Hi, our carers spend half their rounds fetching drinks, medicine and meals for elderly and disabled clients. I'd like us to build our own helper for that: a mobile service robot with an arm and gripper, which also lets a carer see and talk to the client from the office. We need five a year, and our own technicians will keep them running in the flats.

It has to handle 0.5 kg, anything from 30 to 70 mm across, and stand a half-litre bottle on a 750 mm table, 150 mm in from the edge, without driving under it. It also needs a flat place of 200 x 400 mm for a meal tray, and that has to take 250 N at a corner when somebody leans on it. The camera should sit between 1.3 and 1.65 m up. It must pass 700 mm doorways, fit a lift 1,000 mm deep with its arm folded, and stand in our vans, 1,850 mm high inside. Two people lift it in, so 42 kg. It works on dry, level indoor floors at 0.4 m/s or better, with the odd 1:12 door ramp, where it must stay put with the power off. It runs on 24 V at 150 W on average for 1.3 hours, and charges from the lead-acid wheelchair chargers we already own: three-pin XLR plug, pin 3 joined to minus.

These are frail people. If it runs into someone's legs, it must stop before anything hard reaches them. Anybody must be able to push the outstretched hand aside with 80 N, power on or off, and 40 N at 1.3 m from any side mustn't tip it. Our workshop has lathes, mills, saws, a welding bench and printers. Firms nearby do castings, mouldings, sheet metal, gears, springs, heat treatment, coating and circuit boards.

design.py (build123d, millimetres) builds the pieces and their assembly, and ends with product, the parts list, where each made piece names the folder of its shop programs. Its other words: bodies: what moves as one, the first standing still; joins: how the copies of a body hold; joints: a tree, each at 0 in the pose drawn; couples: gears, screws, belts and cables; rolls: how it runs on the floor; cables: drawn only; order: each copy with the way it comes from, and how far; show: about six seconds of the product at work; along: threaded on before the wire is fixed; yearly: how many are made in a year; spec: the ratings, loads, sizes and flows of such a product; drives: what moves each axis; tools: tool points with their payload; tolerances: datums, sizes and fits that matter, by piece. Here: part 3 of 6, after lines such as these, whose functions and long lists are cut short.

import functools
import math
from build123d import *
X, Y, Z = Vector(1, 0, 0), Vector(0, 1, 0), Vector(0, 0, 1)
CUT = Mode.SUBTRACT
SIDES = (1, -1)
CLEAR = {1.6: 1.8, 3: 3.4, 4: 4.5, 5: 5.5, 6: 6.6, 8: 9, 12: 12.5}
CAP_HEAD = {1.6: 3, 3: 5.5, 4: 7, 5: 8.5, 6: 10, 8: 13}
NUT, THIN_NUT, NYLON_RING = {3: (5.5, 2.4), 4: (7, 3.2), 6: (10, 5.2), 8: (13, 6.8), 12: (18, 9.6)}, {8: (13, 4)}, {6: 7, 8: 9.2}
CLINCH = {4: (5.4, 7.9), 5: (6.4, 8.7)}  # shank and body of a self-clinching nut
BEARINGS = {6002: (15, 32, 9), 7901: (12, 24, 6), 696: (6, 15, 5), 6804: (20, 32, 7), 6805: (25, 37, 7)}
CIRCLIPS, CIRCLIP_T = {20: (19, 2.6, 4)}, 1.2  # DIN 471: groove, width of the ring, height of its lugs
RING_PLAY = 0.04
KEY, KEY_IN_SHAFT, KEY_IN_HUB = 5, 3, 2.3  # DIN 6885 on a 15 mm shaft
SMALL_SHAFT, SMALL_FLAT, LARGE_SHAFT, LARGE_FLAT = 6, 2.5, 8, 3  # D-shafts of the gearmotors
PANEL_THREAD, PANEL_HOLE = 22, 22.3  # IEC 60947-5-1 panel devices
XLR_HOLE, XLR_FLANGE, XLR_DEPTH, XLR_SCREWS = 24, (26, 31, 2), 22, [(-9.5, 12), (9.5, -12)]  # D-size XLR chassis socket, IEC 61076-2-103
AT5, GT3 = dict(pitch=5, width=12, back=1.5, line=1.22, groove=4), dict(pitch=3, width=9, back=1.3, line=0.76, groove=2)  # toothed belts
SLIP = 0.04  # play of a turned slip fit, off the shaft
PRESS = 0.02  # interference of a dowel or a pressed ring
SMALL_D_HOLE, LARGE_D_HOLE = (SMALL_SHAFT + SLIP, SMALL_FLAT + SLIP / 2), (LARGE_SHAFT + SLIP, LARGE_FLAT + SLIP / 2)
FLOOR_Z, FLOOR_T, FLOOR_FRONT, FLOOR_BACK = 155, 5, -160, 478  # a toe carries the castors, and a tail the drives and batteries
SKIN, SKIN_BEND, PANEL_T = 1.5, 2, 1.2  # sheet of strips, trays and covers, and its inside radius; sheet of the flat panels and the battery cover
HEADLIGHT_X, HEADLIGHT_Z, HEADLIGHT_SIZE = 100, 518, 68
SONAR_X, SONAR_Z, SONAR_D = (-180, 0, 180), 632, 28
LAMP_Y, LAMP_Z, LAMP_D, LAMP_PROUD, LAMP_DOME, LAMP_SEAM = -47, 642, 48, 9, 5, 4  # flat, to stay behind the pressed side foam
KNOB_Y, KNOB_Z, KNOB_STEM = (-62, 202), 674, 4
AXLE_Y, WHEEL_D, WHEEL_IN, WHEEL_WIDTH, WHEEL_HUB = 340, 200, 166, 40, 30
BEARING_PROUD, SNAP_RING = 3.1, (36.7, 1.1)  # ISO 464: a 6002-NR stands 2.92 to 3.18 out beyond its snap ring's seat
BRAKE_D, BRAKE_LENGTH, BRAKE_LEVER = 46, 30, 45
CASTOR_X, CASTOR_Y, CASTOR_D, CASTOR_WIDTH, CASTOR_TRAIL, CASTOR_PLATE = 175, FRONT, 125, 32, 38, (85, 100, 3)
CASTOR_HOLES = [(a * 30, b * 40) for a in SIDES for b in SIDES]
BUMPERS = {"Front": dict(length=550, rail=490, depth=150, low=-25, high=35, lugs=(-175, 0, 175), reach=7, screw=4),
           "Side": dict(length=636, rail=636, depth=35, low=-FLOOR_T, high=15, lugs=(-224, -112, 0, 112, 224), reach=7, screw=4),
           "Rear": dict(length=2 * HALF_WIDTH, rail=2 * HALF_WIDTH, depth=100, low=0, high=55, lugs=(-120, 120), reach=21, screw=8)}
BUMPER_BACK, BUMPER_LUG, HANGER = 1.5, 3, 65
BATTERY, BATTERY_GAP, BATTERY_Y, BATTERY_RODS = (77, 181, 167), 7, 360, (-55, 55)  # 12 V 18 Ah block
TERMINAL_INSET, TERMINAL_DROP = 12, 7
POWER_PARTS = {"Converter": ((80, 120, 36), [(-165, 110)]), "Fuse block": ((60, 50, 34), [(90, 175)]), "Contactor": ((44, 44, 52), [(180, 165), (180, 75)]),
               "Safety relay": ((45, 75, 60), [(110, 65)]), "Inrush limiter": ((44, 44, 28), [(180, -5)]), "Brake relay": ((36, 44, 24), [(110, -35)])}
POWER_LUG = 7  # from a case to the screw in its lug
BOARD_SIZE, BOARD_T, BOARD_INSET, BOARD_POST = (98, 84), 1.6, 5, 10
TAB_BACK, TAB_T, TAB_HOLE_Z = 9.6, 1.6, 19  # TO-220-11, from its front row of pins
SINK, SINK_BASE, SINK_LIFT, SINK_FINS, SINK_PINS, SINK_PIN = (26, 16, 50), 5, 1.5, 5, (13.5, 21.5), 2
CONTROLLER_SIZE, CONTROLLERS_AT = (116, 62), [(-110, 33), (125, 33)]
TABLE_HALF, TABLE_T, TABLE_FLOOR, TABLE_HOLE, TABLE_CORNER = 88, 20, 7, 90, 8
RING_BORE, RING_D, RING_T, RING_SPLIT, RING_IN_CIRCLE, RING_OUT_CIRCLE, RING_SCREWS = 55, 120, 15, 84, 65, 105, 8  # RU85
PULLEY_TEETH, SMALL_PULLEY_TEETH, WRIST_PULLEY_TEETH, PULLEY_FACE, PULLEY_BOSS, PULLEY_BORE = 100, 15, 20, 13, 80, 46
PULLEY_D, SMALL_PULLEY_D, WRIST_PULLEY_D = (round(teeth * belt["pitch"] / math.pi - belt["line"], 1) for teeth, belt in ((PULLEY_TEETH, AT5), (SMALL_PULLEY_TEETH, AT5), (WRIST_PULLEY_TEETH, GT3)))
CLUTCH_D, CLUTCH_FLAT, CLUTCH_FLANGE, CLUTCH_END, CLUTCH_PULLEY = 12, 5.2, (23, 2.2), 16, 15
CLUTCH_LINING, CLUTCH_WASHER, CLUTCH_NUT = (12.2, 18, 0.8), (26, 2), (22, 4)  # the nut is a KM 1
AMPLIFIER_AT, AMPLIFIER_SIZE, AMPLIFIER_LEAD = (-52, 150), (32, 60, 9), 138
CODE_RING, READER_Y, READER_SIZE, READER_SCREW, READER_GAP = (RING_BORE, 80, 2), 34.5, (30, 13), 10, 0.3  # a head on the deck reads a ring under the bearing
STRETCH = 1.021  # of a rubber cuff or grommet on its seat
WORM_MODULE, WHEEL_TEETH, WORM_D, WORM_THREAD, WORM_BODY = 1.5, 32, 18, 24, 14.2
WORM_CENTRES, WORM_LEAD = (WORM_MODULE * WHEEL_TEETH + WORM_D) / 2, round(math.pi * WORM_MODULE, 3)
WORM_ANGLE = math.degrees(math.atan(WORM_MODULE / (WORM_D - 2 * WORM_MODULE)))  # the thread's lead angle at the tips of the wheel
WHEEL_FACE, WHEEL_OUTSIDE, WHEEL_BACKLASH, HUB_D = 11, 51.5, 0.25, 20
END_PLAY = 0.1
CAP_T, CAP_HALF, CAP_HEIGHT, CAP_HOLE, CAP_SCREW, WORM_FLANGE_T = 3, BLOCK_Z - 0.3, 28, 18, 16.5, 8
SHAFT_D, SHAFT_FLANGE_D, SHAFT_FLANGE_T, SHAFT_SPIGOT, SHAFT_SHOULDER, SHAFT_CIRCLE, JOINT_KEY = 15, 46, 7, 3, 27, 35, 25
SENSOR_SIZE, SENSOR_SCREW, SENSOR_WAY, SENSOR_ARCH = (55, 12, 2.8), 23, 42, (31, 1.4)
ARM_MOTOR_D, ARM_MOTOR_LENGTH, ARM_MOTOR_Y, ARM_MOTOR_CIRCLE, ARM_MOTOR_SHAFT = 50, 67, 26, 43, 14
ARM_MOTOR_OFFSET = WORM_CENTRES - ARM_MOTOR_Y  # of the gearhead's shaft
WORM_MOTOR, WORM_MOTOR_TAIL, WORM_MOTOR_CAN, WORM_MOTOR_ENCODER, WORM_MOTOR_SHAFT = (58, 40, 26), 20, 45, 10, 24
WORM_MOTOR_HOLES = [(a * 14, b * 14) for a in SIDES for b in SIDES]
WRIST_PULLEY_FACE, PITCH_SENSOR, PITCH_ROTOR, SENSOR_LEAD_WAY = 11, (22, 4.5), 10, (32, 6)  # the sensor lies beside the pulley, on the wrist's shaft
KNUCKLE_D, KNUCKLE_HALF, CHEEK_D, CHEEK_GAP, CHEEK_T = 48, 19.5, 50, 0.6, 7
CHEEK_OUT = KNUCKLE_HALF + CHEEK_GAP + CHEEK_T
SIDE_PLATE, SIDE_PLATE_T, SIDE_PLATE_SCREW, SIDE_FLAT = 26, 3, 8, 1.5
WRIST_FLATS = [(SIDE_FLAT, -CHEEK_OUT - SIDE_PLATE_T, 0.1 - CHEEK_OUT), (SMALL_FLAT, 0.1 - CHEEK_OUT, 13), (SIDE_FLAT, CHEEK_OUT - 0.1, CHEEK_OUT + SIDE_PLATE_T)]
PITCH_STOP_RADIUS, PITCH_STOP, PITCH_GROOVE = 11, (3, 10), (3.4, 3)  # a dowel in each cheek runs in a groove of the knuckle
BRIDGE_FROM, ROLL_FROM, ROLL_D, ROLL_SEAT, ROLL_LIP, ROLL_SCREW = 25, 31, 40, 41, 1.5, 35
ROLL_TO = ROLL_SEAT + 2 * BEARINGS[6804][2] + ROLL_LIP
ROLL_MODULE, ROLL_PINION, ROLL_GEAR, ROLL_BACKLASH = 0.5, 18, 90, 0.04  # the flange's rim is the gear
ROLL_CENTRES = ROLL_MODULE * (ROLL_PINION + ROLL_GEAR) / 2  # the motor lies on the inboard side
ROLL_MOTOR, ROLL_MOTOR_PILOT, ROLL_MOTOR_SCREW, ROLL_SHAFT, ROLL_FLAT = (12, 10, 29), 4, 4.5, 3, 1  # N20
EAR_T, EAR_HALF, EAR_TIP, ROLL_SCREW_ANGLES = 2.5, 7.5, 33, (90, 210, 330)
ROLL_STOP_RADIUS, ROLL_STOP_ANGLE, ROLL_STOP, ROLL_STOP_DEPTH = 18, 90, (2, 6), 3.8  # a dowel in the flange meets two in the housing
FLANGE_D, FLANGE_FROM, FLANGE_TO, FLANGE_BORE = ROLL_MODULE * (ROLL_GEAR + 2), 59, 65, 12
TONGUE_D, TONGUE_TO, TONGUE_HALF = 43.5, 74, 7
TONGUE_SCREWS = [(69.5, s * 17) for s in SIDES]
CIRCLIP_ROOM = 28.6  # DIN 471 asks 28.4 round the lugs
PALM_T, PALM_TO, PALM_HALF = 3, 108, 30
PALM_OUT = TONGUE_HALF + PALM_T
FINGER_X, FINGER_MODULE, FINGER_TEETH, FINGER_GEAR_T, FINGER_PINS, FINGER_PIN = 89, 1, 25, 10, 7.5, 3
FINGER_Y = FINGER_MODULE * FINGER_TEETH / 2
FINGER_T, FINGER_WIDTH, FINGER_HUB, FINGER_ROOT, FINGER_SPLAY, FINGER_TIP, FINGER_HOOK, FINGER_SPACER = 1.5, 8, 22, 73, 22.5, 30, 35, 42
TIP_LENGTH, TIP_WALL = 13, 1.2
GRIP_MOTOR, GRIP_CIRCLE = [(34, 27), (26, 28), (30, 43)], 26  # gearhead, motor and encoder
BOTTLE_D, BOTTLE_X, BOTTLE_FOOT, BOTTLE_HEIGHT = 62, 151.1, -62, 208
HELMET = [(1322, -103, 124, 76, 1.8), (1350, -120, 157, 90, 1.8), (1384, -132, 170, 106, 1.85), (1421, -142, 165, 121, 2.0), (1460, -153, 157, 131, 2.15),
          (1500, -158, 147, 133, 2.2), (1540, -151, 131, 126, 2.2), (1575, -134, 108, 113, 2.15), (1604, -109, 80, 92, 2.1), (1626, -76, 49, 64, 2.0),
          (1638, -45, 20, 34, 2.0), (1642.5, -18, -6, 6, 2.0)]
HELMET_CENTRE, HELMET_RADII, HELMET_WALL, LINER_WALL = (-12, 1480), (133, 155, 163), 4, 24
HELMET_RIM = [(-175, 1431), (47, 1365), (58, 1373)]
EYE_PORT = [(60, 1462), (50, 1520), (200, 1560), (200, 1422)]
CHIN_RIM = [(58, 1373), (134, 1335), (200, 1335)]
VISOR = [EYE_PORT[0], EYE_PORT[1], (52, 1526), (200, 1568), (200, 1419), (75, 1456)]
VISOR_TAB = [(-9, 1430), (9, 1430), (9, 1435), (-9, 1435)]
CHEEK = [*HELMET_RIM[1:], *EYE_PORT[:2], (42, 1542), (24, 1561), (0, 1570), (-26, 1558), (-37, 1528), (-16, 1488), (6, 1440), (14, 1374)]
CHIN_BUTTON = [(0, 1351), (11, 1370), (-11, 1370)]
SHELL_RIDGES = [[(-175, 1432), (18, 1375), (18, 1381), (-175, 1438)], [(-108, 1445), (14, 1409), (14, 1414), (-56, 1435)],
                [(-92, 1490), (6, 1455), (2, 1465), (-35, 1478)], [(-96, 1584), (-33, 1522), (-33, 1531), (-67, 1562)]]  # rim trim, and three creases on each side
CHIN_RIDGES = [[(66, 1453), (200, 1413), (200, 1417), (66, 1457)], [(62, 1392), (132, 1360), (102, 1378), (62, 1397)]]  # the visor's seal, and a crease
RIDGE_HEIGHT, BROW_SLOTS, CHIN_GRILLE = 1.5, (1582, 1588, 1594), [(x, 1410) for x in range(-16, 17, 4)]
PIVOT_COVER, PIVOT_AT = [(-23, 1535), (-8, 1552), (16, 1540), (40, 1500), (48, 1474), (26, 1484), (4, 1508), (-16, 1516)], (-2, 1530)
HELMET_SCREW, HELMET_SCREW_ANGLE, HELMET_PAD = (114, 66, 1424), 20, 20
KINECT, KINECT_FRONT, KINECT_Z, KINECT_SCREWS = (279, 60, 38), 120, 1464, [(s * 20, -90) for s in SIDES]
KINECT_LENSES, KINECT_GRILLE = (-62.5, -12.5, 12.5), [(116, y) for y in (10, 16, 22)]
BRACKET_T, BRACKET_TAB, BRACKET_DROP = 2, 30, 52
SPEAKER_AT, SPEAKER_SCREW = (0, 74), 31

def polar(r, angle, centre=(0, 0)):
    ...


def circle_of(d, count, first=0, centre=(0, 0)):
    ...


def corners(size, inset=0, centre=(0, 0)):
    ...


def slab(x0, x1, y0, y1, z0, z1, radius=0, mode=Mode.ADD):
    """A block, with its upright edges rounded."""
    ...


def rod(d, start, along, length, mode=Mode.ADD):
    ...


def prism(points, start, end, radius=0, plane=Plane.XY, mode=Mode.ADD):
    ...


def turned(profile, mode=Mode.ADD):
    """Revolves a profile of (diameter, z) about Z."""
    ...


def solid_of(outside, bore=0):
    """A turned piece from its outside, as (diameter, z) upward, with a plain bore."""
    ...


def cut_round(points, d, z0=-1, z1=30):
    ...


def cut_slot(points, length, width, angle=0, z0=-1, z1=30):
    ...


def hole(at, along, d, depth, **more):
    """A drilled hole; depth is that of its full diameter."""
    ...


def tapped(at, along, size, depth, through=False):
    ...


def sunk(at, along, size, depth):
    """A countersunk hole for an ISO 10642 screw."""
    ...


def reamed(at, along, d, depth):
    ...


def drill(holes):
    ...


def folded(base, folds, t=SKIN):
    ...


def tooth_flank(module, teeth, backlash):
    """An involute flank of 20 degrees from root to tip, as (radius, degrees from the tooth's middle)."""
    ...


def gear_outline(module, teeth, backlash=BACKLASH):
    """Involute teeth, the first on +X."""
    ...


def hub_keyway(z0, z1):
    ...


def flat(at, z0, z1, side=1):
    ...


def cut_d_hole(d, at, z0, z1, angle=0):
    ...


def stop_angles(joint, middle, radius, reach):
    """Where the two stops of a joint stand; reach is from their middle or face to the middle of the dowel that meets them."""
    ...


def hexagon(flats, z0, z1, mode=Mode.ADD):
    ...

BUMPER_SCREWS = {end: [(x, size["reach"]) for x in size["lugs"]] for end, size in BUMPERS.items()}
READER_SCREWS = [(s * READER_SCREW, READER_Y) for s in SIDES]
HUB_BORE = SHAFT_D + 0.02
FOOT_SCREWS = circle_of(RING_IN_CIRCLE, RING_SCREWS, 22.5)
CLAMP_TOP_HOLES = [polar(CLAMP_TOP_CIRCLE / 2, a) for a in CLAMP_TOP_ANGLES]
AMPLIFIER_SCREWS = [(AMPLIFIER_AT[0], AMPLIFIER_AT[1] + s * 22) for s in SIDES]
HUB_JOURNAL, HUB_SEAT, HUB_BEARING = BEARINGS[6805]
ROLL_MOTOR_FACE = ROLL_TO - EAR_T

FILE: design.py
def make_wrist_shaft():
    end = CHEEK_OUT + SIDE_PLATE_T
    with BuildPart() as shaft:
        rod(SMALL_SHAFT, (0, 0, -end), Z, 2 * end)
        for at, start, stop in WRIST_FLATS:
            flat(at, start, stop)
    return shaft.part


def make_wrist_fork():
    inner, seat = KNUCKLE_HALF + CHEEK_GAP, BEARINGS[6804][1]
    with BuildPart() as fork:
        with BuildSketch(Plane.XY.offset(-CHEEK_OUT)):
            Circle(CHEEK_D / 2)
            Rectangle(ROLL_FROM, ROLL_D, align=(Align.MIN, Align.CENTER))
        extrude(amount=2 * CHEEK_OUT)
        chamfer(fork.edges().filter_by(Axis.Y).group_by(Axis.X)[-1], 5)
        chamfer(fork.edges().filter_by(GeomType.CIRCLE), 1)
        slab(-CHEEK_D, BRIDGE_FROM, -CHEEK_D, CHEEK_D, -inner, inner, mode=CUT)
        for side in SIDES:
            rod(8.8, (0, 0, side * inner), -side * Z, CHEEK_GAP - END_PLAY)
        rod(seat - 0.3, (ROLL_FROM, 0, 0), X, ROLL_SEAT - ROLL_FROM - 0.3)
        chamfer(fork.edges().filter_by(GeomType.CIRCLE).sort_by(Axis.X)[-1], 0.5)
        rod(CIRCLIP_ROOM, (ROLL_SEAT - 3.5, 0, 0), X, 4, CUT)
        slab(ROLL_MOTOR_FACE - ROLL_MOTOR[2] - 1, ROLL_FROM, -ROLL_MOTOR[0] / 2 - 0.5, ROLL_MOTOR[0] / 2 + 0.5, -CHEEK_OUT, ROLL_MOTOR[1] / 2 + 0.5 - ROLL_CENTRES, mode=CUT)
        cut_round([(PITCH_STOP_RADIUS, 0)], PITCH_STOP[0] + 0.1, -CHEEK_OUT)  # its dowels are set in epoxy, under the side plates
        cut_round([(0, 0)], SMALL_SHAFT + 0.2, -CHEEK_OUT)
        cut_round([(0, s * SIDE_PLATE_SCREW) for s in SIDES], 2.3, -CHEEK_OUT)
        for angle in ROLL_SCREW_ANGLES:
            rod(2.3, (ROLL_SCREW, *polar(4, angle)), Vector(0, *polar(1, angle)), seat / 2, CUT)
    return fork.part


SIDE_D_HOLE = (SMALL_SHAFT + SLIP, SIDE_FLAT + SLIP / 2)


def make_wrist_side_plate():
    with BuildPart() as plate:
        slab(-SIDE_PLATE / 2, SIDE_PLATE / 2, -SIDE_PLATE / 2, SIDE_PLATE / 2, 0, SIDE_PLATE_T, 2)
        cut_round([(s * SIDE_PLATE_SCREW, 0) for s in SIDES], 3.2)
        cut_d_hole(*SIDE_D_HOLE, 0, SIDE_PLATE_T)
    return plate.part


ROLL_HOLES = [hole((*polar(ROLL_D / 2, a), ROLL_SCREW), -Vector(polar(1, a)), 3.2, 5) for a in ROLL_SCREW_ANGLES]
ROLL_MOUTH, ROLL_FLOOR = 28, ROLL_TO - ROLL_LIP
ROLL_INSIDE = [(ROLL_MOUTH, ROLL_TO), (ROLL_MOUTH, ROLL_FLOOR), (BEARINGS[6804][1], ROLL_FLOOR), (BEARINGS[6804][1], ROLL_FROM + 0.5), (BEARINGS[6804][1] + 1, ROLL_FROM)]
ROLL_STOPS = [polar(ROLL_STOP_RADIUS, a) for a in stop_angles("wrist roll", ROLL_STOP_ANGLE, ROLL_STOP_RADIUS, ROLL_STOP[0])]
ROLL_STOP_HOLES = [reamed((x, y, ROLL_TO), -Z, ROLL_STOP[0], ROLL_STOP_DEPTH) for x, y in ROLL_STOPS]
ROLL_MOTOR_SCREWS = [(s * ROLL_MOTOR_SCREW, 0) for s in SIDES]
EAR_HOLES = [(x, -ROLL_CENTRES) for x, _ in ROLL_MOTOR_SCREWS]
EAR_DRILLED = [reamed((0, -ROLL_CENTRES, ROLL_TO), -Z, ROLL_MOTOR_PILOT + SLIP, EAR_T)] + [hole((x, y, ROLL_TO), -Z, CLEAR[1.6], EAR_T + 0.5) for x, y in EAR_HOLES]


def ear_outline():
    with BuildSketch() as sketch:
        Circle(ROLL_D / 2)
        Polygon((-EAR_HALF, -EAR_TIP), (EAR_HALF, -EAR_TIP), polar(ROLL_D / 2, -25), polar(ROLL_D / 2, 205), align=None)
        fillet(sketch.vertices().group_by(Axis.Y)[0], 3)
    return sketch.sketch


def make_roll_housing():
    ear = Pos(0, 0, ROLL_MOTOR_FACE) * ear_outline()
    with BuildPart() as housing:
        rod(ROLL_D, (0, 0, ROLL_FROM), Z, ROLL_TO - ROLL_FROM)
        extrude(ear, EAR_T)
        turned([(0, ROLL_TO), *ROLL_INSIDE, (0, ROLL_FROM)], CUT)
        drill(ROLL_HOLES + ROLL_STOP_HOLES + EAR_DRILLED)
    return housing.part


FLANGE_TAIL, FLANGE_SHOULDER = ROLL_SEAT - 3, 23.5
STEM_D, GROOVE_FROM = BEARINGS[6804][0], ROLL_SEAT - CIRCLIP_T - 0.1
FLANGE_STEM = [(STEM_D - 0.8, FLANGE_TAIL), (STEM_D, FLANGE_TAIL + 0.4), (STEM_D, GROOVE_FROM), (CIRCLIPS[STEM_D][0], GROOVE_FROM), (CIRCLIPS[STEM_D][0], ROLL_SEAT), (STEM_D, ROLL_SEAT),
               (STEM_D, ROLL_FLOOR), (FLANGE_SHOULDER, ROLL_FLOOR), (FLANGE_SHOULDER, FLANGE_FROM)]
TONGUE_TAPPED = [tapped((TONGUE_HALF, y, x), -X, 3, 2 * TONGUE_HALF, True) for x, y in TONGUE_SCREWS]
FLANGE_STOP_HOLE = reamed((*polar(ROLL_STOP_RADIUS, ROLL_STOP_ANGLE), FLANGE_FROM), Z, ROLL_STOP[0], ROLL_STOP_DEPTH)


def make_hand_flange():
    with BuildPart() as flange:
        solid_of([*FLANGE_STEM, (TONGUE_D, FLANGE_FROM), (TONGUE_D, TONGUE_TO)])
        cut_round([(0, 0)], FLANGE_BORE, FLANGE_TAIL, ROLL_TO)
        for side in SIDES:
            slab(side * TONGUE_HALF, side * FLANGE_D, -FLANGE_D, FLANGE_D, FLANGE_TO, TONGUE_TO, mode=CUT)
        extrude(Pos(0, 0, FLANGE_FROM) * gear_outline(ROLL_MODULE, ROLL_GEAR, ROLL_BACKLASH), FLANGE_TO - FLANGE_FROM, dir=Z)
        drill([*TONGUE_TAPPED, FLANGE_STOP_HOLE])
    return flange.part


# ---------------------------------------------------------------- Gripper: x runs forward, y to the left and z up
GRIP_SCREWS = circle_of(GRIP_CIRCLE, 4, 45, (FINGER_X, -FINGER_Y))
PALM_HOLES = [reamed((FINGER_X, s * FINGER_Y, 0), Z, LARGE_SHAFT + 0.05, PALM_T) for s in SIDES] + [sunk((x, y, 0), Z, 3, PALM_T) for x, y in GRIP_SCREWS]


def make_palm_plate():
    start = FLANGE_TO + 0.3
    with BuildPart() as plate:
        prism([(start, -23), (FINGER_X - 8, -PALM_HALF), (PALM_TO - 8, -PALM_HALF), (PALM_TO, -19), (PALM_TO, 19), (PALM_TO - 8, PALM_HALF), (FINGER_X - 8, PALM_HALF), (start, 23)], 0, PALM_T, 2)
        cut_round(TONGUE_SCREWS, CLEAR[3])
        drill(PALM_HOLES)
    return plate.part


KNEE = polar(FINGER_ROOT, FINGER_SPLAY)
FINGERTIP = polar(FINGER_TIP, -FINGER_HOOK, KNEE)
FINGER_PRESS = FINGER_PIN - PRESS
FINGER_HOLES = [reamed((0, s * FINGER_PINS, FINGER_T), -Z, FINGER_PRESS, FINGER_T) for s in SIDES]


def make_finger_plate():
    with BuildPart() as plate:
        with BuildSketch() as finger:
            Circle(FINGER_HUB / 2)
            for start, end in (((0, 0), KNEE), (KNEE, FINGERTIP)):
                SlotCenterPoint((Vector(start) + Vector(end)) / 2, end, FINGER_WIDTH)
            fillet(finger.vertices().filter_by(lambda v: 5 < v.X < FINGER_HUB and v.Y > -1), 12)
        extrude(amount=FINGER_T)
        cut_round([(0, 0)], LARGE_SHAFT + 0.4)
        cut_round([polar(FINGER_SPACER, FINGER_SPLAY)], CLEAR[3])
        drill(FINGER_HOLES)
    return plate.part


FINGER_GEAR_D, FINGER_GEAR_FLAT = FINGER_MODULE * (FINGER_TEETH + 2), 10
FINGER_GEAR_HOLES = ([reamed((s * FINGER_PINS, 0, FINGER_GEAR_T / 2), -Z, FINGER_PRESS, FINGER_GEAR_T) for s in SIDES]
                     + [tapped((0, FINGER_GEAR_FLAT, 0), -Y, 4, FINGER_GEAR_FLAT - LARGE_FLAT, True)])


def make_finger_gear():
    with BuildPart() as gear:
        extrude(Pos(0, 0, -FINGER_GEAR_T / 2) * gear_outline(FINGER_MODULE, FINGER_TEETH), FINGER_GEAR_T, dir=Z)
        slab(-FINGER_GEAR_D, FINGER_GEAR_D, FINGER_GEAR_FLAT, FINGER_GEAR_D, -FINGER_GEAR_T, FINGER_GEAR_T, mode=CUT)
        cut_d_hole(*LARGE_D_HOLE, -FINGER_GEAR_T / 2, FINGER_GEAR_T / 2, 90)  # the flat drives; the set screw only takes up the play
        drill(FINGER_GEAR_HOLES)
    return gear.part


# ---------------------------------------------------------------- Head: a bought flip-up helmet, drilled and notched, and a Kinect
PROFILE = Plane((0, 0, 0), x_dir=-Y, z_dir=-X)  # forward and up, seen from the side
FACE = Plane((0, 0, 0), x_dir=X, z_dir=-Y)  # across and up, seen from the front

@functools.cache
def helmet_body(grow):
    """The helmet's solid form, grown by so much all round."""
    (mid, level), (kx, ky, kz) = HELMET_CENTRE, (1 + grow / r for r in HELMET_RADII)
    sections = []
    for z, back, front, half, fullness in HELMET:
        points = []
        for k in range(24):
            c, s = math.cos(k * math.pi / 12), math.sin(k * math.pi / 12)
            n, reach = (2.1, back - mid) if c > 0 else (fullness, front - mid)
            r = (abs(c) ** n + abs(s) ** n) ** (-1 / n)
            points.append((kx * half * r * s, -mid - ky * reach * r * abs(c), level + kz * (z - level)))
        sections.append(Wire(Edge.make_spline(points, periodic=True, parameters=list(range(25)))))
    return Solid.make_loft(sections)


def helmet_layer(inner, outer, points, plane=PROFILE, start=-200, end=200, radius=0):
    """What lies between two grown forms and inside an outline."""
    with BuildPart() as layer:
        prism(points, start, end, radius, plane)
        add(helmet_body(outer), mode=Mode.INTERSECT)
        add(helmet_body(inner), mode=CUT)
    return layer.part


def helmet_screw_way(side):
    return Vector(side * HELMET_SCREW[0], *HELMET_SCREW[1:]), -Vector(side * math.cos(math.radians(HELMET_SCREW_ANGLE)), math.sin(math.radians(HELMET_SCREW_ANGLE)), 0)


def kinect_notch():
    slab(-200, 200, -KINECT_FRONT - 1.5, -KINECT_FRONT + KINECT[1] + 1.5, KINECT_Z - 1, KINECT_Z + KINECT[2] + 1.5, mode=CUT)


def make_helmet_shell():
    with BuildPart() as shell:
        add(helmet_layer(-HELMET_WALL, 0, [*HELMET_RIM, *EYE_PORT[:3], (200, 1660), (-175, 1660)]))
        add(helmet_layer(-2, 2, [(-26, 1577), (26, 1577), (28, 1600), (-28, 1600)], FACE, 40, radius=4))  # brow vent
        add(helmet_layer(-2, 3, [(-13, -66), (13, -66), (17, -22), (-17, -22)], Plane.XY, 1580, 1660, 6))  # crown vent
        for ridge in SHELL_RIDGES:
            add(helmet_layer(-2.5, RIDGE_HEIGHT, ridge))
        for side in SIDES:
            add(helmet_layer(-2, 2.5, [(side * x, z) for x, z in ((78, 1540), (100, 1540), (88, 1574), (52, 1574))], FACE, -200, -40, 4))  # rear vent
            add(helmet_layer(-2, 2.5, [(side * x, y) for x, y in ((44, -62), (62, -48), (58, -8), (42, -14))], Plane.XY, 1570, 1660, 5))  # side vent
            add(helmet_layer(-2, 3, CHEEK, PROFILE, *sorted((side * 40, side * 200))))
            at, way = helmet_screw_way(side)
            rod(15, at, way, HELMET_PAD)
            rod(12, at, -way, 5, CUT)
            rod(CLEAR[5], at, way, HELMET_PAD, CUT)
        rod(6, (-150, -PIVOT_AT[0], PIVOT_AT[1]), X, 300, CUT)
        for z in BROW_SLOTS:
            slab(-22, 22, -130, -60, z, z + 2, mode=CUT)
        kinect_notch()
    return shell.part


def make_pivot_cover(side):
    with BuildPart() as cover:
        add(helmet_layer(3.3, 5, PIVOT_COVER, PROFILE, *sorted((-side * 40, -side * 200)), radius=6))
        rod(6, (side * 124, -PIVOT_AT[0], PIVOT_AT[1]), side * X, 8.5)
    return cover.part


def make_chin_bar():
    with BuildPart() as chin:
        add(helmet_layer(-HELMET_WALL, 0, [*CHIN_RIM, EYE_PORT[3], EYE_PORT[0]]))
        add(helmet_layer(-2, 2, [(0, 1382), (27, 1418), (-27, 1418)], FACE, 100, radius=3))  # chin vent
        for ridge in CHIN_RIDGES:
            add(helmet_layer(-2.5, RIDGE_HEIGHT, ridge))
        for side in SIDES:
            add(helmet_layer(-2, 1.5, [(side * x, z) for x, z in ((16, 1384), (28, 1384), (44, 1421), (31, 1421))], FACE, 100, radius=3))
            add(helmet_layer(-2, 1.2, [(side * x, z) for x, z in ((24, 1352), (28, 1352), (63, 1412), (86, 1436), (58, 1414))], FACE, 80))  # crease
        for x, z in CHIN_GRILLE:
            rod(2.4, (x, -120, z), -Y, 80, CUT)
        prism(CHIN_BUTTON, 100, 200, plane=FACE, mode=CUT)
    return chin.part


def make_chin_button():
    with BuildPart() as button:
        add(helmet_layer(-HELMET_WALL, 2, CHIN_BUTTON, FACE, 100))
    return button.part


def make_visor():
    with BuildPart() as visor:
        add(helmet_layer(0.8, 3, VISOR))
        add(helmet_layer(2, 5.5, VISOR_TAB, FACE, 100, radius=1.5))
        kinect_notch()
    return visor.part


def make_helmet_liner():
    with BuildPart() as liner:
        add(helmet_layer(-LINER_WALL, -HELMET_WALL - 0.3, [(-175, 1480), (20, 1480), (40, 1512), (200, 1524), (200, 1660), (-175, 1660)]))
    return liner.part


def make_kinect():
    half, depth, height = KINECT[0] / 2, KINECT[1], KINECT[2]
    with BuildPart() as bar:
        prism([(-half, -KINECT_FRONT), (half, -KINECT_FRONT), (half - 6, -KINECT_FRONT + 38), (half - 30, -KINECT_FRONT + depth),
               (30 - half, -KINECT_FRONT + depth), (6 - half, -KINECT_FRONT + 38)], 0, height, 3)
        fillet(bar.edges().filter_by(Plane.XY), 2)
        for x in KINECT_LENSES:
            rod(17, (x, -KINECT_FRONT, height / 2), Y, 3, CUT)
        for side in SIDES:
            for y in range(8, 33, 6):  # vents in its ends
                slab(side * (half - y / 6.3 - 1.5), side * (half + 1), y - KINECT_FRONT, y - KINECT_FRONT + 2, 7, height - 7, mode=CUT)
            cut_slot([(side * x, y - KINECT_FRONT) for x, y in KINECT_GRILLE], 24, 2.5, z1=1.5)  # the microphones' grilles
        cut_round(KINECT_SCREWS, 4, 0, 9)  # the bar is taken off its foot and gets two M4 inserts
    return bar.part


def make_kinect_lens():
    with BuildPart() as lens:
        turned([(0, 0), (17, 0), (17, 2), (8, 2.8), (0, 2.8)])
    return lens.part


BRACKET_TABS = []
for side in SIDES:
    seat, inward = helmet_screw_way(side)
    middle, across = seat + inward * (HELMET_PAD + BRACKET_T + SKIN_BEND), inward.cross(Z) * BRACKET_TAB / 2
    BRACKET_TABS.append((tuple(middle - across)[:2], tuple(middle + across)[:2], BRACKET_DROP))
BRACKET_BASE = [(34, -112), (34, -30), (60, 22), *BRACKET_TABS[0][:2], (30, 108), (-30, 108), *BRACKET_TABS[1][:2], (-60, 22), (-34, -30), (-34, -112)]
BRACKET_CLAMP_HOLES = [(-y, -x) for x, y in CLAMP_TOP_HOLES]
BRACKET_NUTS = [hole((p.X, p.Y, KINECT_Z - p.Z), way, CLINCH[5][0], BRACKET_T + 0.5) for at, way in map(helmet_screw_way, SIDES) for p in [at + way * HELMET_PAD]]
SPEAKER_SCREWS = [(SPEAKER_AT[0] + s * SPEAKER_SCREW, SPEAKER_AT[1]) for s in SIDES]


def make_head_bracket():
    with BuildPart() as bracket:
        folded(BRACKET_BASE, BRACKET_TABS, BRACKET_T)
        cut_round([(0, 0)], 44)
        cut_round(BRACKET_CLAMP_HOLES, CLEAR[5])
        cut_round(KINECT_SCREWS + SPEAKER_SCREWS, CLEAR[4])
        cut_round([SPEAKER_AT], 40)
        drill(BRACKET_NUTS)
    return bracket.part


def make_speaker():
    with BuildPart() as speaker:
        turned([(0, 8), (16, 8), (44, 0), (52, 0), (52, 4), (30, 14), (30, 24), (0, 24)])
        for side in SIDES:
            slab(side * 24, side * (SPEAKER_SCREW + 5), -5, 5, 0, 5, 2)
        cut_round([(s * SPEAKER_SCREW, 0) for s in SIDES], 4)
    return speaker.part


# ---------------------------------------------------------------- Bought parts, drawn to their catalogue sizes
def make_screw(name):
    """ISO 4762, 7380, 10642, 4026, tapping screws and threaded rod; the shank points down."""
    kind, size = name.split()
    d, length = map(float, size.lstrip("M").split("x"))
    tip = [(0, -length), (d * 0.78, -length), (d, d * 0.11 - length)]
    head = {"ISO4762": lambda w=CAP_HEAD.get(d, 0): [(d, 0), (w, 0), (w, 0.9 * d), (0.9 * w, d)],
            "ISO7380": lambda w=(1.9 if d < 6 else 1.75) * d: [(d, 0), (w, 0), (w, 0.08 * d), (0.905 * w, 0.22 * d), (1.3 * d, 0.42 * d), (0.78 * d, 0.55 * d)],
            "ISO10642": lambda: [(d, -0.62 * d), (2.24 * d, 0)],
            "TAPPING": lambda: [(d, 0), (5.5, 0), (5.5, 1.4), (3.6, 2.4)]}.get(kind, lambda: [(d, 0)])()
    if kind == "TAPPING":
        tip = [(0, -length), (0.6, -length), (d, 2.3 - length)]
    top = head[-1][1]
    with BuildPart() as screw:
        turned([*tip, *head, (0, top)])
        if kind != "ROD":
            hexagon({"ISO4762": 0.8, "ISO4026": 0.5}.get(kind, 0.62) * d, top - 0.4 * d, top, CUT)
    return screw.part


def make_nut(size, style="plain"):
    flats, height = (THIN_NUT if style == "thin" else NUT)[size]
    with BuildPart() as nut:
        hexagon(flats, 0, height)
        if style == "nylon":
            turned([(0, height), (0.94 * flats, height), (0.8 * flats, NYLON_RING[size]), (0, NYLON_RING[size])])
        if style == "dome":
            rod(17.1, (0, 0, 0), Z, 15.45)
            with Locations((0, 0, 15.45)):
                Sphere(8.55)
        rod(size, (0, 0, 0), Z, 1.2 * size, CUT)
    return nut.part


def make_ring(inside, outside, height):
    with BuildPart() as ring:
        turned([(inside, 0), (outside, 0), (outside, height), (inside, height)])
    return ring.part


def make_bearing(number, ring, snap_ring=False):
    bore, outside, width = BEARINGS[number]
    split = round(bore + 0.32 * (outside - bore), 1)
    if ring == "inner":
        with BuildPart() as inner:
            turned([(bore + 0.6, 0), (split, 0), (split, width), (bore + 0.6, width), (bore, width - 0.3), (bore, 0.3)])
        return inner.part
    with BuildPart() as outer:
        land = round(outside - 0.3 * (outside - bore), 1)  # the seals lie below the rings' faces
        side = [(split + RING_PLAY, 1), (split + 0.6, 0.3), (land, 0.3), (land, 0), (outside - 0.6, 0), (outside, 0.3)]
        turned(side + [(d, width - z) for d, z in side[::-1]])
        if snap_ring:
            add(Pos(0, 0, width - BEARING_PROUD) * make_ring(outside - 1, *SNAP_RING))
    return outer.part


def make_slewing_ring(ring):
    with BuildPart() as part:
        if ring == "inner":
            add(make_ring(RING_BORE, RING_SPLIT, RING_T))
            cut_round(FOOT_SCREWS, 5)
        else:
            add(make_ring(RING_SPLIT + 0.6, RING_D, RING_T))
            cut_round(circle_of(RING_OUT_CIRCLE, RING_SCREWS, 22.5), CLEAR[5])
            cut_round(circle_of(RING_OUT_CIRCLE, RING_SCREWS, 22.5), 9.5, RING_T - 5.4)
    return part.part


def make_key(length):
    with BuildPart() as key:
        with BuildSketch(Plane((SHAFT_D / 2 - KEY_IN_SHAFT, 0, 0), x_dir=Z, z_dir=X)):
            SlotOverall(length, KEY)
        extrude(amount=KEY)
    return key.part


def make_dowel(d, length):
    with BuildPart() as dowel:
        turned([(0, 0), (d - 0.6, 0), (d, 0.3), (d, length - 0.3), (d - 0.6, length), (0, length)])
    return dowel.part


def make_spacer(size, length, stud=0):
    with BuildPart() as spacer:
        hexagon(NUT[size][0], 0, length)
        rod(size, (0, 0, length), -Z, min(length - 1, 10) if stud else length, CUT)
        if stud:
            rod(size, (0, 0, 0), -Z, stud)
    return spacer.part


def make_clinch_nut(size):
    shank, body = CLINCH[size]
    with BuildPart() as nut:
        turned([(size, -0.9), (shank, -0.9), (shank, 0), (body, 0), (body, 2), (size, 2)])
    return nut.part


def make_clutch_nut():
    d, height = CLUTCH_NUT
    with BuildPart() as nut:
        add(make_ring(CLUTCH_D, d, height))
        with PolarLocations(d / 2, 4):
            Box(4, 3, 2 * height, mode=CUT)
    return nut.part


def make_panel_nut(d=PANEL_THREAD, flats=27, height=4):
    with BuildPart() as nut:
        hexagon(flats, 0, height)
        cut_round([(0, 0)], d)
    return nut.part


def make_grommet(hole_d, length):
    with BuildPart() as grommet:
        turned([(hole_d - 3, -length), (hole_d - 1, -length), (hole_d * STRETCH, 1 - length), (hole_d * STRETCH, 0), (hole_d + 5, 0), (hole_d + 5, 1.5), (hole_d - 1.5, 1.5), (hole_d - 3, 0.7)])
    return grommet.part


def make_oval_grommet(length, width, sheet):
    with BuildPart() as grommet:
        for size, depth in (((length + 4, width + 4), 1), ((length * STRETCH, width * STRETCH), -sheet - 0.5)):
            with BuildSketch():
                SlotOverall(*size)
            extrude(amount=depth)
        cut_slot([(0, 0)], length - 2, width - 2, z0=-sheet - 1)
    return grommet.part


def panel_barrel(length):
    rod(PANEL_THREAD, (0, 0, 0), -Z, 12)
    rod(PANEL_THREAD - 3, (0, 0, 0), -Z, length)


def make_headlight():
    half = HEADLIGHT_SIZE / 2
    with BuildPart() as lamp:
        slab(-half, half, -half, half, 0, 10, 5)
        fillet(lamp.edges().group_by(Axis.Z)[-1], 2)
        turned([(0, 1.5), (44, 1.5), (44, 3), (38, 3), (38, 3.5), (40, 3.5), (52, 10), (0, 10)], CUT)
        panel_barrel(30)
    return lamp.part


def dome(d, height, rise):
    with BuildSketch(Plane.XZ) as half:
        with BuildLine():
            Polyline((0, height), (0, 0), (d / 2, 0), (d / 2, height - rise))
            EllipticalCenterArc((0, height - rise), d / 2, rise, start_angle=0, arc_size=90)
        make_face()
    revolve(half.sketch, Axis.Z)


def make_headlight_lens():
    with BuildPart() as lens:
        dome(38, 12, 9)
        rod(44, (0, 0, 0), -Z, 1.5)  # its rim lies under the housing's lip
    return lens.part


def make_side_lamp():
    with BuildPart() as lamp:
        dome(LAMP_D, LAMP_PROUD + SKIN, LAMP_DOME)
        turned([(LAMP_D - 1.2, LAMP_SEAM), (LAMP_D + 1.2, LAMP_SEAM - 1), (LAMP_D + 1.2, LAMP_SEAM + 1)], CUT)  # between base and lens
        panel_barrel(22)
    return lamp.part


def make_side_knob():
    with BuildPart() as knob:
        dome(13, 13, 6)
        rod(KNOB_STEM, (0, 0, 0), -Z, 7)
    return knob.part


def make_sonar():
    with BuildPart() as sonar:
        turned([(0, 0), (SONAR_D, 0), (SONAR_D - 1, 1.5), (17, 1.5), (17, 0.8), (0, 0.8)])
        panel_barrel(28)
    return sonar.part


def make_stop_switch():
    with BuildPart() as switch:
        turned([(0, 0), (32, 0), (32, 6), (28, 9), (22, 9), (22, 17), (0, 17)])
        panel_barrel(40)
    return switch.part


def make_stop_button():
    with BuildPart() as button:
        dome(40, 8, 5)
    return button.part


def make_key_switch():
    with BuildPart() as switch:
        turned([(0, 0), (30, 0), (28, 8), (0, 8)])
        slab(-1, 1, -10, 10, 8, 28)
        panel_barrel(40)
    return switch.part


def make_reset_button():
    with BuildPart() as button:
        turned([(0, 0), (30, 0), (28, 8), (22, 8), (22, 7), (0, 7)])
        panel_barrel(40)
    return button.part


def make_charge_socket():
    """Its live contacts lie deep in the holes of its insert."""
    width, height, thick = XLR_FLANGE
    with BuildPart() as socket:
        slab(-width / 2, width / 2, -height / 2, height / 2, 0, thick, 3.5)
        rod(XLR_HOLE - 0.4, (0, 0, 0), -Z, XLR_DEPTH)
        turned([(15.6, -16), (19.2, -16), (19.2, thick), (15.6, thick)], CUT)
        cut_round([polar(4.1, a) for a in (0, 180, 270)], 2.6, -14, thick)
        cut_round(XLR_SCREWS, 3.2)
        slab(-3, 3, 11, 12.5, thick, thick + 4)  # the latch's tab
    return socket.part


def make_aerial():
    with BuildPart() as aerial:
        turned([(0, -14), (8, -14), (8, 0), (12, 0), (12, 30), (0, 30)])
        rod(9, (0, 0, 24), Y, 110)
    return aerial.part


def make_battery():
    w, length, height = BATTERY
    with BuildPart() as battery:
        slab(-w / 2, w / 2, -length / 2, length / 2, 0, height, 4)
        for side in SIDES:
            x, y = w / 2 - TERMINAL_INSET, side * (length / 2 - TERMINAL_INSET)
            slab(x - TERMINAL_INSET, w / 2, y - side * TERMINAL_INSET, side * length / 2, height - 2 * TERMINAL_DROP, height, mode=CUT)
            slab(x - 6, x + 6, y - 1, y + 1, height - 2 * TERMINAL_DROP, height - 1)
    return battery.part


def make_power_part(name):
    w, length, height = POWER_PARTS[name][0]
    with BuildPart() as case:
        slab(-w / 2, w / 2, -length / 2, length / 2, 0, height, 3)
        slab(-8, 8, -length / 2 - 2 * POWER_LUG, length / 2 + 2 * POWER_LUG, 0, 2, 3)
        cut_round([(0, s * (length / 2 + POWER_LUG)) for s in SIDES], CLEAR[4])
        for k in range(-2, 3):
            slab(k * w / 6 - 1.5, k * w / 6 + 1.5, -length / 2 + 6, length / 2 - 6, height - 5, height, mode=CUT)
    return case.part


def make_case(size, screws):
    w, depth, height = size
    with BuildPart() as case:
        slab(-w / 2, w / 2, -depth / 2, depth / 2, 0, height, 5)
        for k in range(-3, 4):
            slab(-w / 2 + 8, w / 2 - 8, k * depth / 9 - 2, k * depth / 9 + 2, height - 4, height, mode=CUT)
        for k in range(-2, 3):  # sockets
            slab(k * 20 - 7.5, k * 20 + 7.5, -depth / 2, 8 - depth / 2, 8, 20, mode=CUT)
        cut_round(screws, 4, 0, 9)
    return case.part


def make_controller():
    w, depth = CONTROLLER_SIZE
    with BuildPart() as board:
        slab(-w / 2, w / 2, -depth / 2, depth / 2, 0, BOARD_T, 2)
        cut_round(corners(CONTROLLER_SIZE, BOARD_INSET), 3.2)
        slab(-7, 7, -7, 7, 0, BOARD_T + 1.4)  # processor
        slab(16, 46, -13, 13, 0, BOARD_T + 3)  # display
        slab(-w / 2, 21 - w / 2, -8, 8, 0, BOARD_T + 13.5)  # Ethernet socket
        for side in SIDES:
            slab(-38, 38, side * 22, side * 28, 0, BOARD_T + 9)  # headers
    return board.part


def make_bridge():
    """An LMD18200, centred on its front row of pins; its tab is ground."""
    with BuildPart() as chip:
        slab(-10, 10, TAB_BACK - 5, TAB_BACK, 4.5, 15)
        slab(-10, 10, TAB_BACK - TAB_T, TAB_BACK, 15, 22)
        rod(3.6, (0, TAB_BACK, TAB_HOLE_Z), -Y, TAB_T, CUT)
        for pin in range(11):
            x, y = 1.7 * (pin - 5), 5.08 * (pin % 2)
            slab(x - 0.7, x + 0.7, y - 0.25, y + 0.25, 0, 5)
            slab(x - 0.7, x + 0.7, y, TAB_BACK - 4, 4.5, 5)
    return chip.part


def make_heat_sink():
    width, depth, height = SINK
    fin = 2
    with BuildPart() as sink:
        slab(-width / 2, width / 2, TAB_BACK, TAB_BACK + SINK_BASE, SINK_LIFT, SINK_LIFT + height)
        for k in range(SINK_FINS):
            x = (width - fin) * k / (SINK_FINS - 1) - width / 2
            slab(x, x + fin, TAB_BACK, TAB_BACK + depth, SINK_LIFT, SINK_LIFT + height)
        for y in SINK_PINS:
            rod(SINK_PIN + 1, (0, y, 0), Z, SINK_LIFT + 3)
            rod(SINK_PIN, (0, y, 0), -Z, BOARD_T + 1)
        rod(3, (0, TAB_BACK, TAB_HOLE_Z), Y, SINK_BASE + 2, CUT)
    return sink.part


def make_bumper(end):
    """The foam round its contact strip; its back lies along X, and it faces -Y."""
    size = BUMPERS[end]
    with BuildPart() as foam:
        slab(-size["length"] / 2, size["length"] / 2, -size["depth"], -BUMPER_BACK, size["low"], size["high"])
        fillet(foam.edges().group_by(Axis.Y)[0] + foam.edges().filter_by(Axis.Y), 8)
    return foam.part


def make_bumper_rail(end):
    size = BUMPERS[end]
    half, screw = size["rail"] / 2, size["screw"]
    with BuildPart() as rail:
        slab(-half, half, -BUMPER_BACK, 0, size["low"], size["high"])
        for x, y in BUMPER_SCREWS[end]:
            slab(x - 2.5 * screw, x + 2.5 * screw, 0, y + 1.5 * screw, 0, BUMPER_LUG)
        cut_round(BUMPER_SCREWS[end], CLEAR[screw])
    return rail.part


def make_joint_sensor():
    length, width, height = SENSOR_SIZE
    with BuildPart() as sensor:
        slab(-length / 2, length / 2, -width / 2, width / 2, 0, height, 2)
        rod(SENSOR_ARCH[0], (0, 0, 0), Z, SENSOR_ARCH[1], CUT)
        drill([sunk((s * SENSOR_SCREW, 0, height), -Z, 3, height) for s in SIDES])
    return sensor.part


def make_pitch_sensor(part):
    d, height = PITCH_SENSOR
    with BuildPart() as sensor:
        if part == "case":
            add(make_ring(PITCH_ROTOR + 0.1, d, height))
        else:
            rod(PITCH_ROTOR, (0, 0, 0), Z, height)
            cut_d_hole(*SMALL_D_HOLE, 0, height)
    return sensor.part


def make_coupler(size):
    length, width, height = size
    with BuildPart() as holder:
        slab(-length / 2, length / 2, -width / 2, width / 2, 0, height, 1)
        slab(-0.5, 0.5, -width / 2, width / 2, height - 1, height, mode=CUT)
    return holder.part


READER_HEIGHT = TABLE_FLOOR - CODE_RING[2] - READER_GAP


def make_read_head():
    width, depth = READER_SIZE
    with BuildPart() as head:
        slab(-width / 2, width / 2, READER_Y - depth / 2, READER_Y + depth / 2, 0, READER_HEIGHT, 2)
        cut_round(READER_SCREWS, 3)
    return head.part


AMPLIFIER_HOLES = [(0, y - AMPLIFIER_AT[1]) for _, y in AMPLIFIER_SCREWS]


def make_amplifier():
    w, length, height = AMPLIFIER_SIZE
    with BuildPart() as box:
        slab(-w / 2, w / 2, -length / 2, length / 2, 0, height, 3)
        chamfer(box.edges().group_by(Axis.Z)[-1], 1)
        cut_round(AMPLIFIER_HOLES, 3, 0, 7)
    return box.part


def make_wheel():
    outer = WHEEL_IN + WHEEL_WIDTH
    with BuildPart() as wheel:
        turned([(HUB_BORE, WHEEL_IN), (36, WHEEL_IN), (36, WHEEL_IN + 14), (142, WHEEL_IN + 14), (142, WHEEL_IN), (150, WHEEL_IN), (150, outer), (142, outer),
                (142, WHEEL_IN + 20), (36, WHEEL_IN + 20), (36, WHEEL_IN + WHEEL_HUB), (HUB_BORE, WHEEL_IN + WHEEL_HUB)])
        cut_round(circle_of(92, 6), 32, WHEEL_IN, outer)
        hub_keyway(WHEEL_IN, outer)
    return wheel.part


def make_tyre():
    with BuildPart() as tyre:
        add(Pos(0, 0, WHEEL_IN) * make_ring(150, WHEEL_D, WHEEL_WIDTH))
        fillet(tyre.edges().filter_by(GeomType.CIRCLE).filter_by(lambda e: e.radius > 90), 12)
    return tyre.part


CASTOR_AXLE = CASTOR_D / 2 - FLOOR_Z


def make_castor_plate():
    width, length, thick = CASTOR_PLATE
    with BuildPart() as plate:
        slab(-width / 2, width / 2, -length / 2, length / 2, -thick, 0, 8)
        turned([(0, 0), (60, 0), (60, -9), (12, -9), (12, -18), (20, -18), (20, -21), (0, -21)])
        cut_round(CASTOR_HOLES, CLEAR[8], -9)
    return plate.part


def make_castor_fork():
    inside = CASTOR_WIDTH / 2 + 3
    with BuildPart() as fork:
        prism([(-26, -14), (28, -14), (CASTOR_TRAIL + 12, CASTOR_AXLE - 10), (CASTOR_TRAIL - 10, CASTOR_AXLE - 12), (-26, -26)], -inside - 3, inside + 3, 3, Plane.YZ)
        slab(-inside, inside, -60, 60, -17.9, -FLOOR_Z, mode=CUT)
        rod(64, (0, 0, -9.1), -Z, 8.8)
        rod(8, (-inside - 6, CASTOR_TRAIL, CASTOR_AXLE), X, 2 * inside + 12)
        cut_round([(0, 0)], 12.2, -22)
    return fork.part


def make_castor_wheel():
    side = [(8.1, CASTOR_WIDTH / 2 + 2.8), (24, CASTOR_WIDTH / 2 + 2.8), (24, 5), (CASTOR_D - 30, 5), (CASTOR_D - 30, CASTOR_WIDTH / 2), (CASTOR_D, CASTOR_WIDTH / 2)]
    with BuildPart() as wheel:
        turned([(d, -z) for d, z in side] + side[::-1])
        fillet(wheel.edges().filter_by(GeomType.CIRCLE).filter_by(lambda e: e.radius > CASTOR_D / 2 - 1), 9)
    return wheel.part


def make_round_motor(d, length, circle, screw, pilot, shaft, seams=(), offset=0):
    """A gearmotor's case: its face is on z = 0 and its shaft points up."""
    with BuildPart() as motor:
        turned([(0, 0), (d, 0), *[p for z in seams for p in ((d, 0.4 - z), (d - 1, -z), (d, -0.4 - z))], (d, 1 - length), (d - 2, -length), (0, -length)])
        if pilot:
            rod(pilot, (0, offset, 0), Z, 1.5)
        cut_round([(0, offset)], shaft + 0.2, -8)
        cut_round(circle_of(circle, 4, 45), screw, -8, 0)
    return motor.part


def make_drive_brake():
    """It sits on the motor's tail; its lever points down and latches the brake open, to push the robot by hand."""
    with BuildPart() as brake:
        rod(BRAKE_D, (0, 0, 0), -Z, BRAKE_LENGTH)
        slab(-6, 6, -BRAKE_LEVER, 0, -10, -7)
    return brake.part


def make_motor_shaft(d, length, at):
    with BuildPart() as shaft:
        turned([(0, -7.9), (d, -7.9), (d, length - 0.3), (d - 0.6, length), (0, length)])
        flat(at, 2 if length > 12 else 0.5, length)
    return shaft.part


def make_arm_motor():
    with BuildPart() as motor:
        add(make_round_motor(ARM_MOTOR_D, ARM_MOTOR_LENGTH, ARM_MOTOR_CIRCLE, 4, CAP_HOLE, SMALL_SHAFT, [48, 61], ARM_MOTOR_OFFSET))
        for angle, z, d in ((10, -42, 3.5), (-25, -39, 2), (-15, -53, 2)):  # brush and vent holes
            for turn in (angle, angle + 180):
                rod(d, (*polar(ARM_MOTOR_D / 2 + 1, turn), z), -Vector(polar(1, turn)), 3, CUT)
    return motor.part


def make_worm_wheel():
    """A stock wheel with a throat, which the shop's hob can't cut; a gap faces the worm on +Y."""
    flank = tooth_flank(WORM_MODULE, WHEEL_TEETH, WHEEL_BACKLASH)
    left, right = ([polar(r, 90 + s * (180 / WHEEL_TEETH - a)) for r, a in flank] for s in SIDES)
    hob = WORM_CENTRES + WORM_MODULE
    gap = Face(Wire([Edge.make_line(left[0], left[1]), Edge.make_three_point_arc(*left[1:]), Edge.make_line(left[-1], (left[-1][0], hob - 5)), Edge.make_line((left[-1][0], hob - 5), (right[-1][0], hob - 5)),
                     Edge.make_line((right[-1][0], hob - 5), right[-1]), Edge.make_three_point_arc(*right[:0:-1]), Edge.make_line(right[1], right[0]), Edge.make_line(right[0], left[0])]))
    axis = Axis((0, hob, 0), X)
    gash = Rot(0, -WORM_ANGLE, 0) * Solid.revolve(gap.rotate(axis, -70), 140, axis)
    with BuildPart() as wheel:
        solid_of([(WHEEL_OUTSIDE, -WHEEL_FACE / 2), (WHEEL_OUTSIDE, WHEEL_FACE / 2)], HUB_JOURNAL + SLIP)
        Torus(WORM_CENTRES, WORM_D / 2 - WORM_MODULE + 0.05, mode=CUT)
        add([Rot(0, 0, k * 360 / WHEEL_TEETH) * gash for k in range(WHEEL_TEETH)], mode=CUT)
    return wheel.part


def make_disc_spring(size, high):
    inside, outside, thick = size
    with BuildPart() as spring:
        turned([(outside - 2, 0), (outside, 0), (outside, thick), (inside + 2, high), (inside, high), (inside, high - thick)])
    return spring.part


def make_worm_motor():
    length, width, thick = WORM_MOTOR
    nose = length - WORM_MOTOR_TAIL
    with BuildPart() as motor:
        slab(-WORM_MOTOR_TAIL, nose, -width / 2, width / 2, -thick, 0, 3)
        rod(thick - 0.5, (nose, 0, -thick / 2), X, WORM_MOTOR_CAN)
        rod(thick - 4, (nose + WORM_MOTOR_CAN, 0, -thick / 2), X, WORM_MOTOR_ENCODER)
        cut_round(WORM_MOTOR_HOLES, 4, -7, 0)
        cut_round([(0, 0)], LARGE_SHAFT + 0.2, -8, 0)
    return motor.part


def make_roll_motor():
    w, h, length = ROLL_MOTOR
    with BuildPart() as motor:
        slab(-w / 2, w / 2, -h / 2, h / 2, -length, 0, 1)
        rod(ROLL_MOTOR_PILOT, (0, 0, 0), Z, 0.8)
        cut_round([(0, 0)], ROLL_SHAFT + 0.2, -8, 1)
        cut_round(ROLL_MOTOR_SCREWS, 1.6, -2.2, 0)
    return motor.part


def make_roll_pinion():
    with BuildPart() as pinion:
        extrude(Pos(0, 0, FLANGE_FROM) * gear_outline(ROLL_MODULE, ROLL_PINION, ROLL_BACKLASH), FLANGE_TO - FLANGE_FROM, dir=Z)
        cut_d_hole(ROLL_SHAFT + SLIP, ROLL_FLAT + SLIP / 2, FLANGE_FROM, FLANGE_TO)  # the flat drives; retaining compound keeps it on
    return pinion.part


def make_finger_pivot():
    with BuildPart() as pivot:
        add(make_dowel(LARGE_SHAFT, 2 * PALM_OUT))
        flat(LARGE_FLAT, 0, 2 * PALM_OUT)
    return pivot.part


def make_grip_can(part):
    d, length = GRIP_MOTOR[part]
    with BuildPart() as can:
        turned([(0, 0), (d - 1, 0), (d, 0.5), (d, length - 0.5), (d - 1, length), (0, length)])
    return can.part


SMALL_PULLEY_HUB, SMALL_PULLEY_SCREW = 14, -9.5


def toothed_rim(d, teeth, belt, face, ends):
    """Teeth between two ends 1 thick, which are flanges or plain."""
    rod(d, (0, 0, -face / 2), Z, face)
    cut_round(circle_of(d - 0.2, teeth), belt["groove"] - 0.1, -face / 2)
    for side, flanged in zip(SIDES, ends):
        rod(round(d + 4.5) if flanged else d, (0, 0, side * face / 2), side * Z, 1)


def make_wrist_pulley():
    half = WRIST_PULLEY_FACE / 2
    with BuildPart() as pulley:
        toothed_rim(WRIST_PULLEY_D, WRIST_PULLEY_TEETH, GT3, WRIST_PULLEY_FACE, (True, True))
        rod(SMALL_PULLEY_HUB, (0, 0, -half), -Z, 7)
        cut_d_hole(*SMALL_D_HOLE, -half - 7, half + 1)  # the flat drives; the set screw only takes up the play
        rod(3, (0, 0, SMALL_PULLEY_SCREW), X, 8, CUT)
    return pulley.part


def make_clutch_pulley(d, teeth, belt, ends):
    with BuildPart() as pulley:
        toothed_rim(d, teeth, belt, CLUTCH_PULLEY - 2, ends)
        cut_round([(0, 0)], CLUTCH_D, -CLUTCH_PULLEY)
    return pulley.part

def make_belt(kind, big, small, centres):
    """A toothed belt's back, from a pulley on the origin to the small one on +X."""
    lean = math.degrees(math.acos((big - small) / 2 / centres))
    with BuildPart() as belt:
        for grow, mode in ((kind["back"], Mode.ADD), (0, CUT)):
            a, b = big / 2 + grow, small / 2 + grow
            with BuildSketch():
                with BuildLine():
                    ThreePointArc(polar(a, lean), (-a, 0), polar(a, -lean))
                    ThreePointArc(polar(b, -lean, (centres, 0)), (centres + b, 0), polar(b, lean, (centres, 0)))
                    for side in SIDES:
                        Line(polar(a, side * lean), polar(b, side * lean, (centres, 0)))
                make_face()
            extrude(amount=kind["width"] / 2, both=True, mode=mode)
    return belt.part


def make_circlip(shaft):
    groove, width, lugs = CIRCLIPS[shaft]
    with BuildPart() as clip:
        rod(groove + 2 * lugs, (0, 0, 0), Z, CIRCLIP_T)
        slab(0, shaft, -5.5, 5.5, 0, CIRCLIP_T, mode=Mode.INTERSECT)
        rod(groove + 1.5 * width, (-width / 4, 0, 0), Z, CIRCLIP_T)
        cut_round([(0, 0)], groove)
        cut_round([(groove / 2 + lugs / 2 - 0.3, s * 3.3) for s in SIDES], 2)
        slab(0, shaft, -1.2, 1.2, 0, CIRCLIP_T, mode=CUT)
    return clip.part


def make_finger_tip():
    with BuildPart() as tip:
        slab(-TIP_LENGTH - 6, FINGER_WIDTH / 2 + TIP_WALL, -FINGER_WIDTH / 2 - TIP_WALL, FINGER_WIDTH / 2 + TIP_WALL, -TIP_WALL - FINGER_T / 2, TIP_WALL + FINGER_T / 2, FINGER_WIDTH / 2 + 1)
        slab(-TIP_LENGTH - 9, -TIP_LENGTH, -9, 9, -9, 9, mode=CUT)
        cut_slot([(-TIP_LENGTH, 0)], 2 * TIP_LENGTH + FINGER_WIDTH, FINGER_WIDTH, 0, -FINGER_T / 2, FINGER_T / 2)
    return tip.part


def make_bottle():
    d, top = BOTTLE_D, BOTTLE_HEIGHT
    ribs = [p for z in (22, 34, 84, 94) for p in ((d, z - 3), (d - 3, z), (d, z + 3))]
    outside = [(d - 18, 0), (d - 5, 4), (d, 13), *ribs, (d, 148), (d - 5, 162), (d - 16, 175), (30, 186), (27, 190), (27, top - 1.5)]
    with BuildPart() as bottle:
        turned([(0, 0), *outside, *[(w - 1.6, max(z, 0.8)) for w, z in outside[::-1]], (0, 0.8)])
        add(Pos(0, 0, top - 18.5) * make_ring(26.5, 33, 1.5))  # neck ring
    return bottle.part


def make_bottle_cap():
    with BuildPart() as cap:
        turned([(27, -15), (32, -15), (32, -12), (30.5, -11.5), (32, -11), (32, -1), (30, 0), (0, 0), (0, -1.5), (27, -1.5)])
    return cap.part


# ---------------------------------------------------------------- Where each copy stands, and what it moves with
def frame(origin, x=X, z=Z):
    return Plane(origin, x_dir=x, z_dir=z).location


def aim(where, way):
    """A direction of a placed piece, in the product."""
    return [round(v, 6) for v in (where * Pos(Vector(way))).position - where.position]
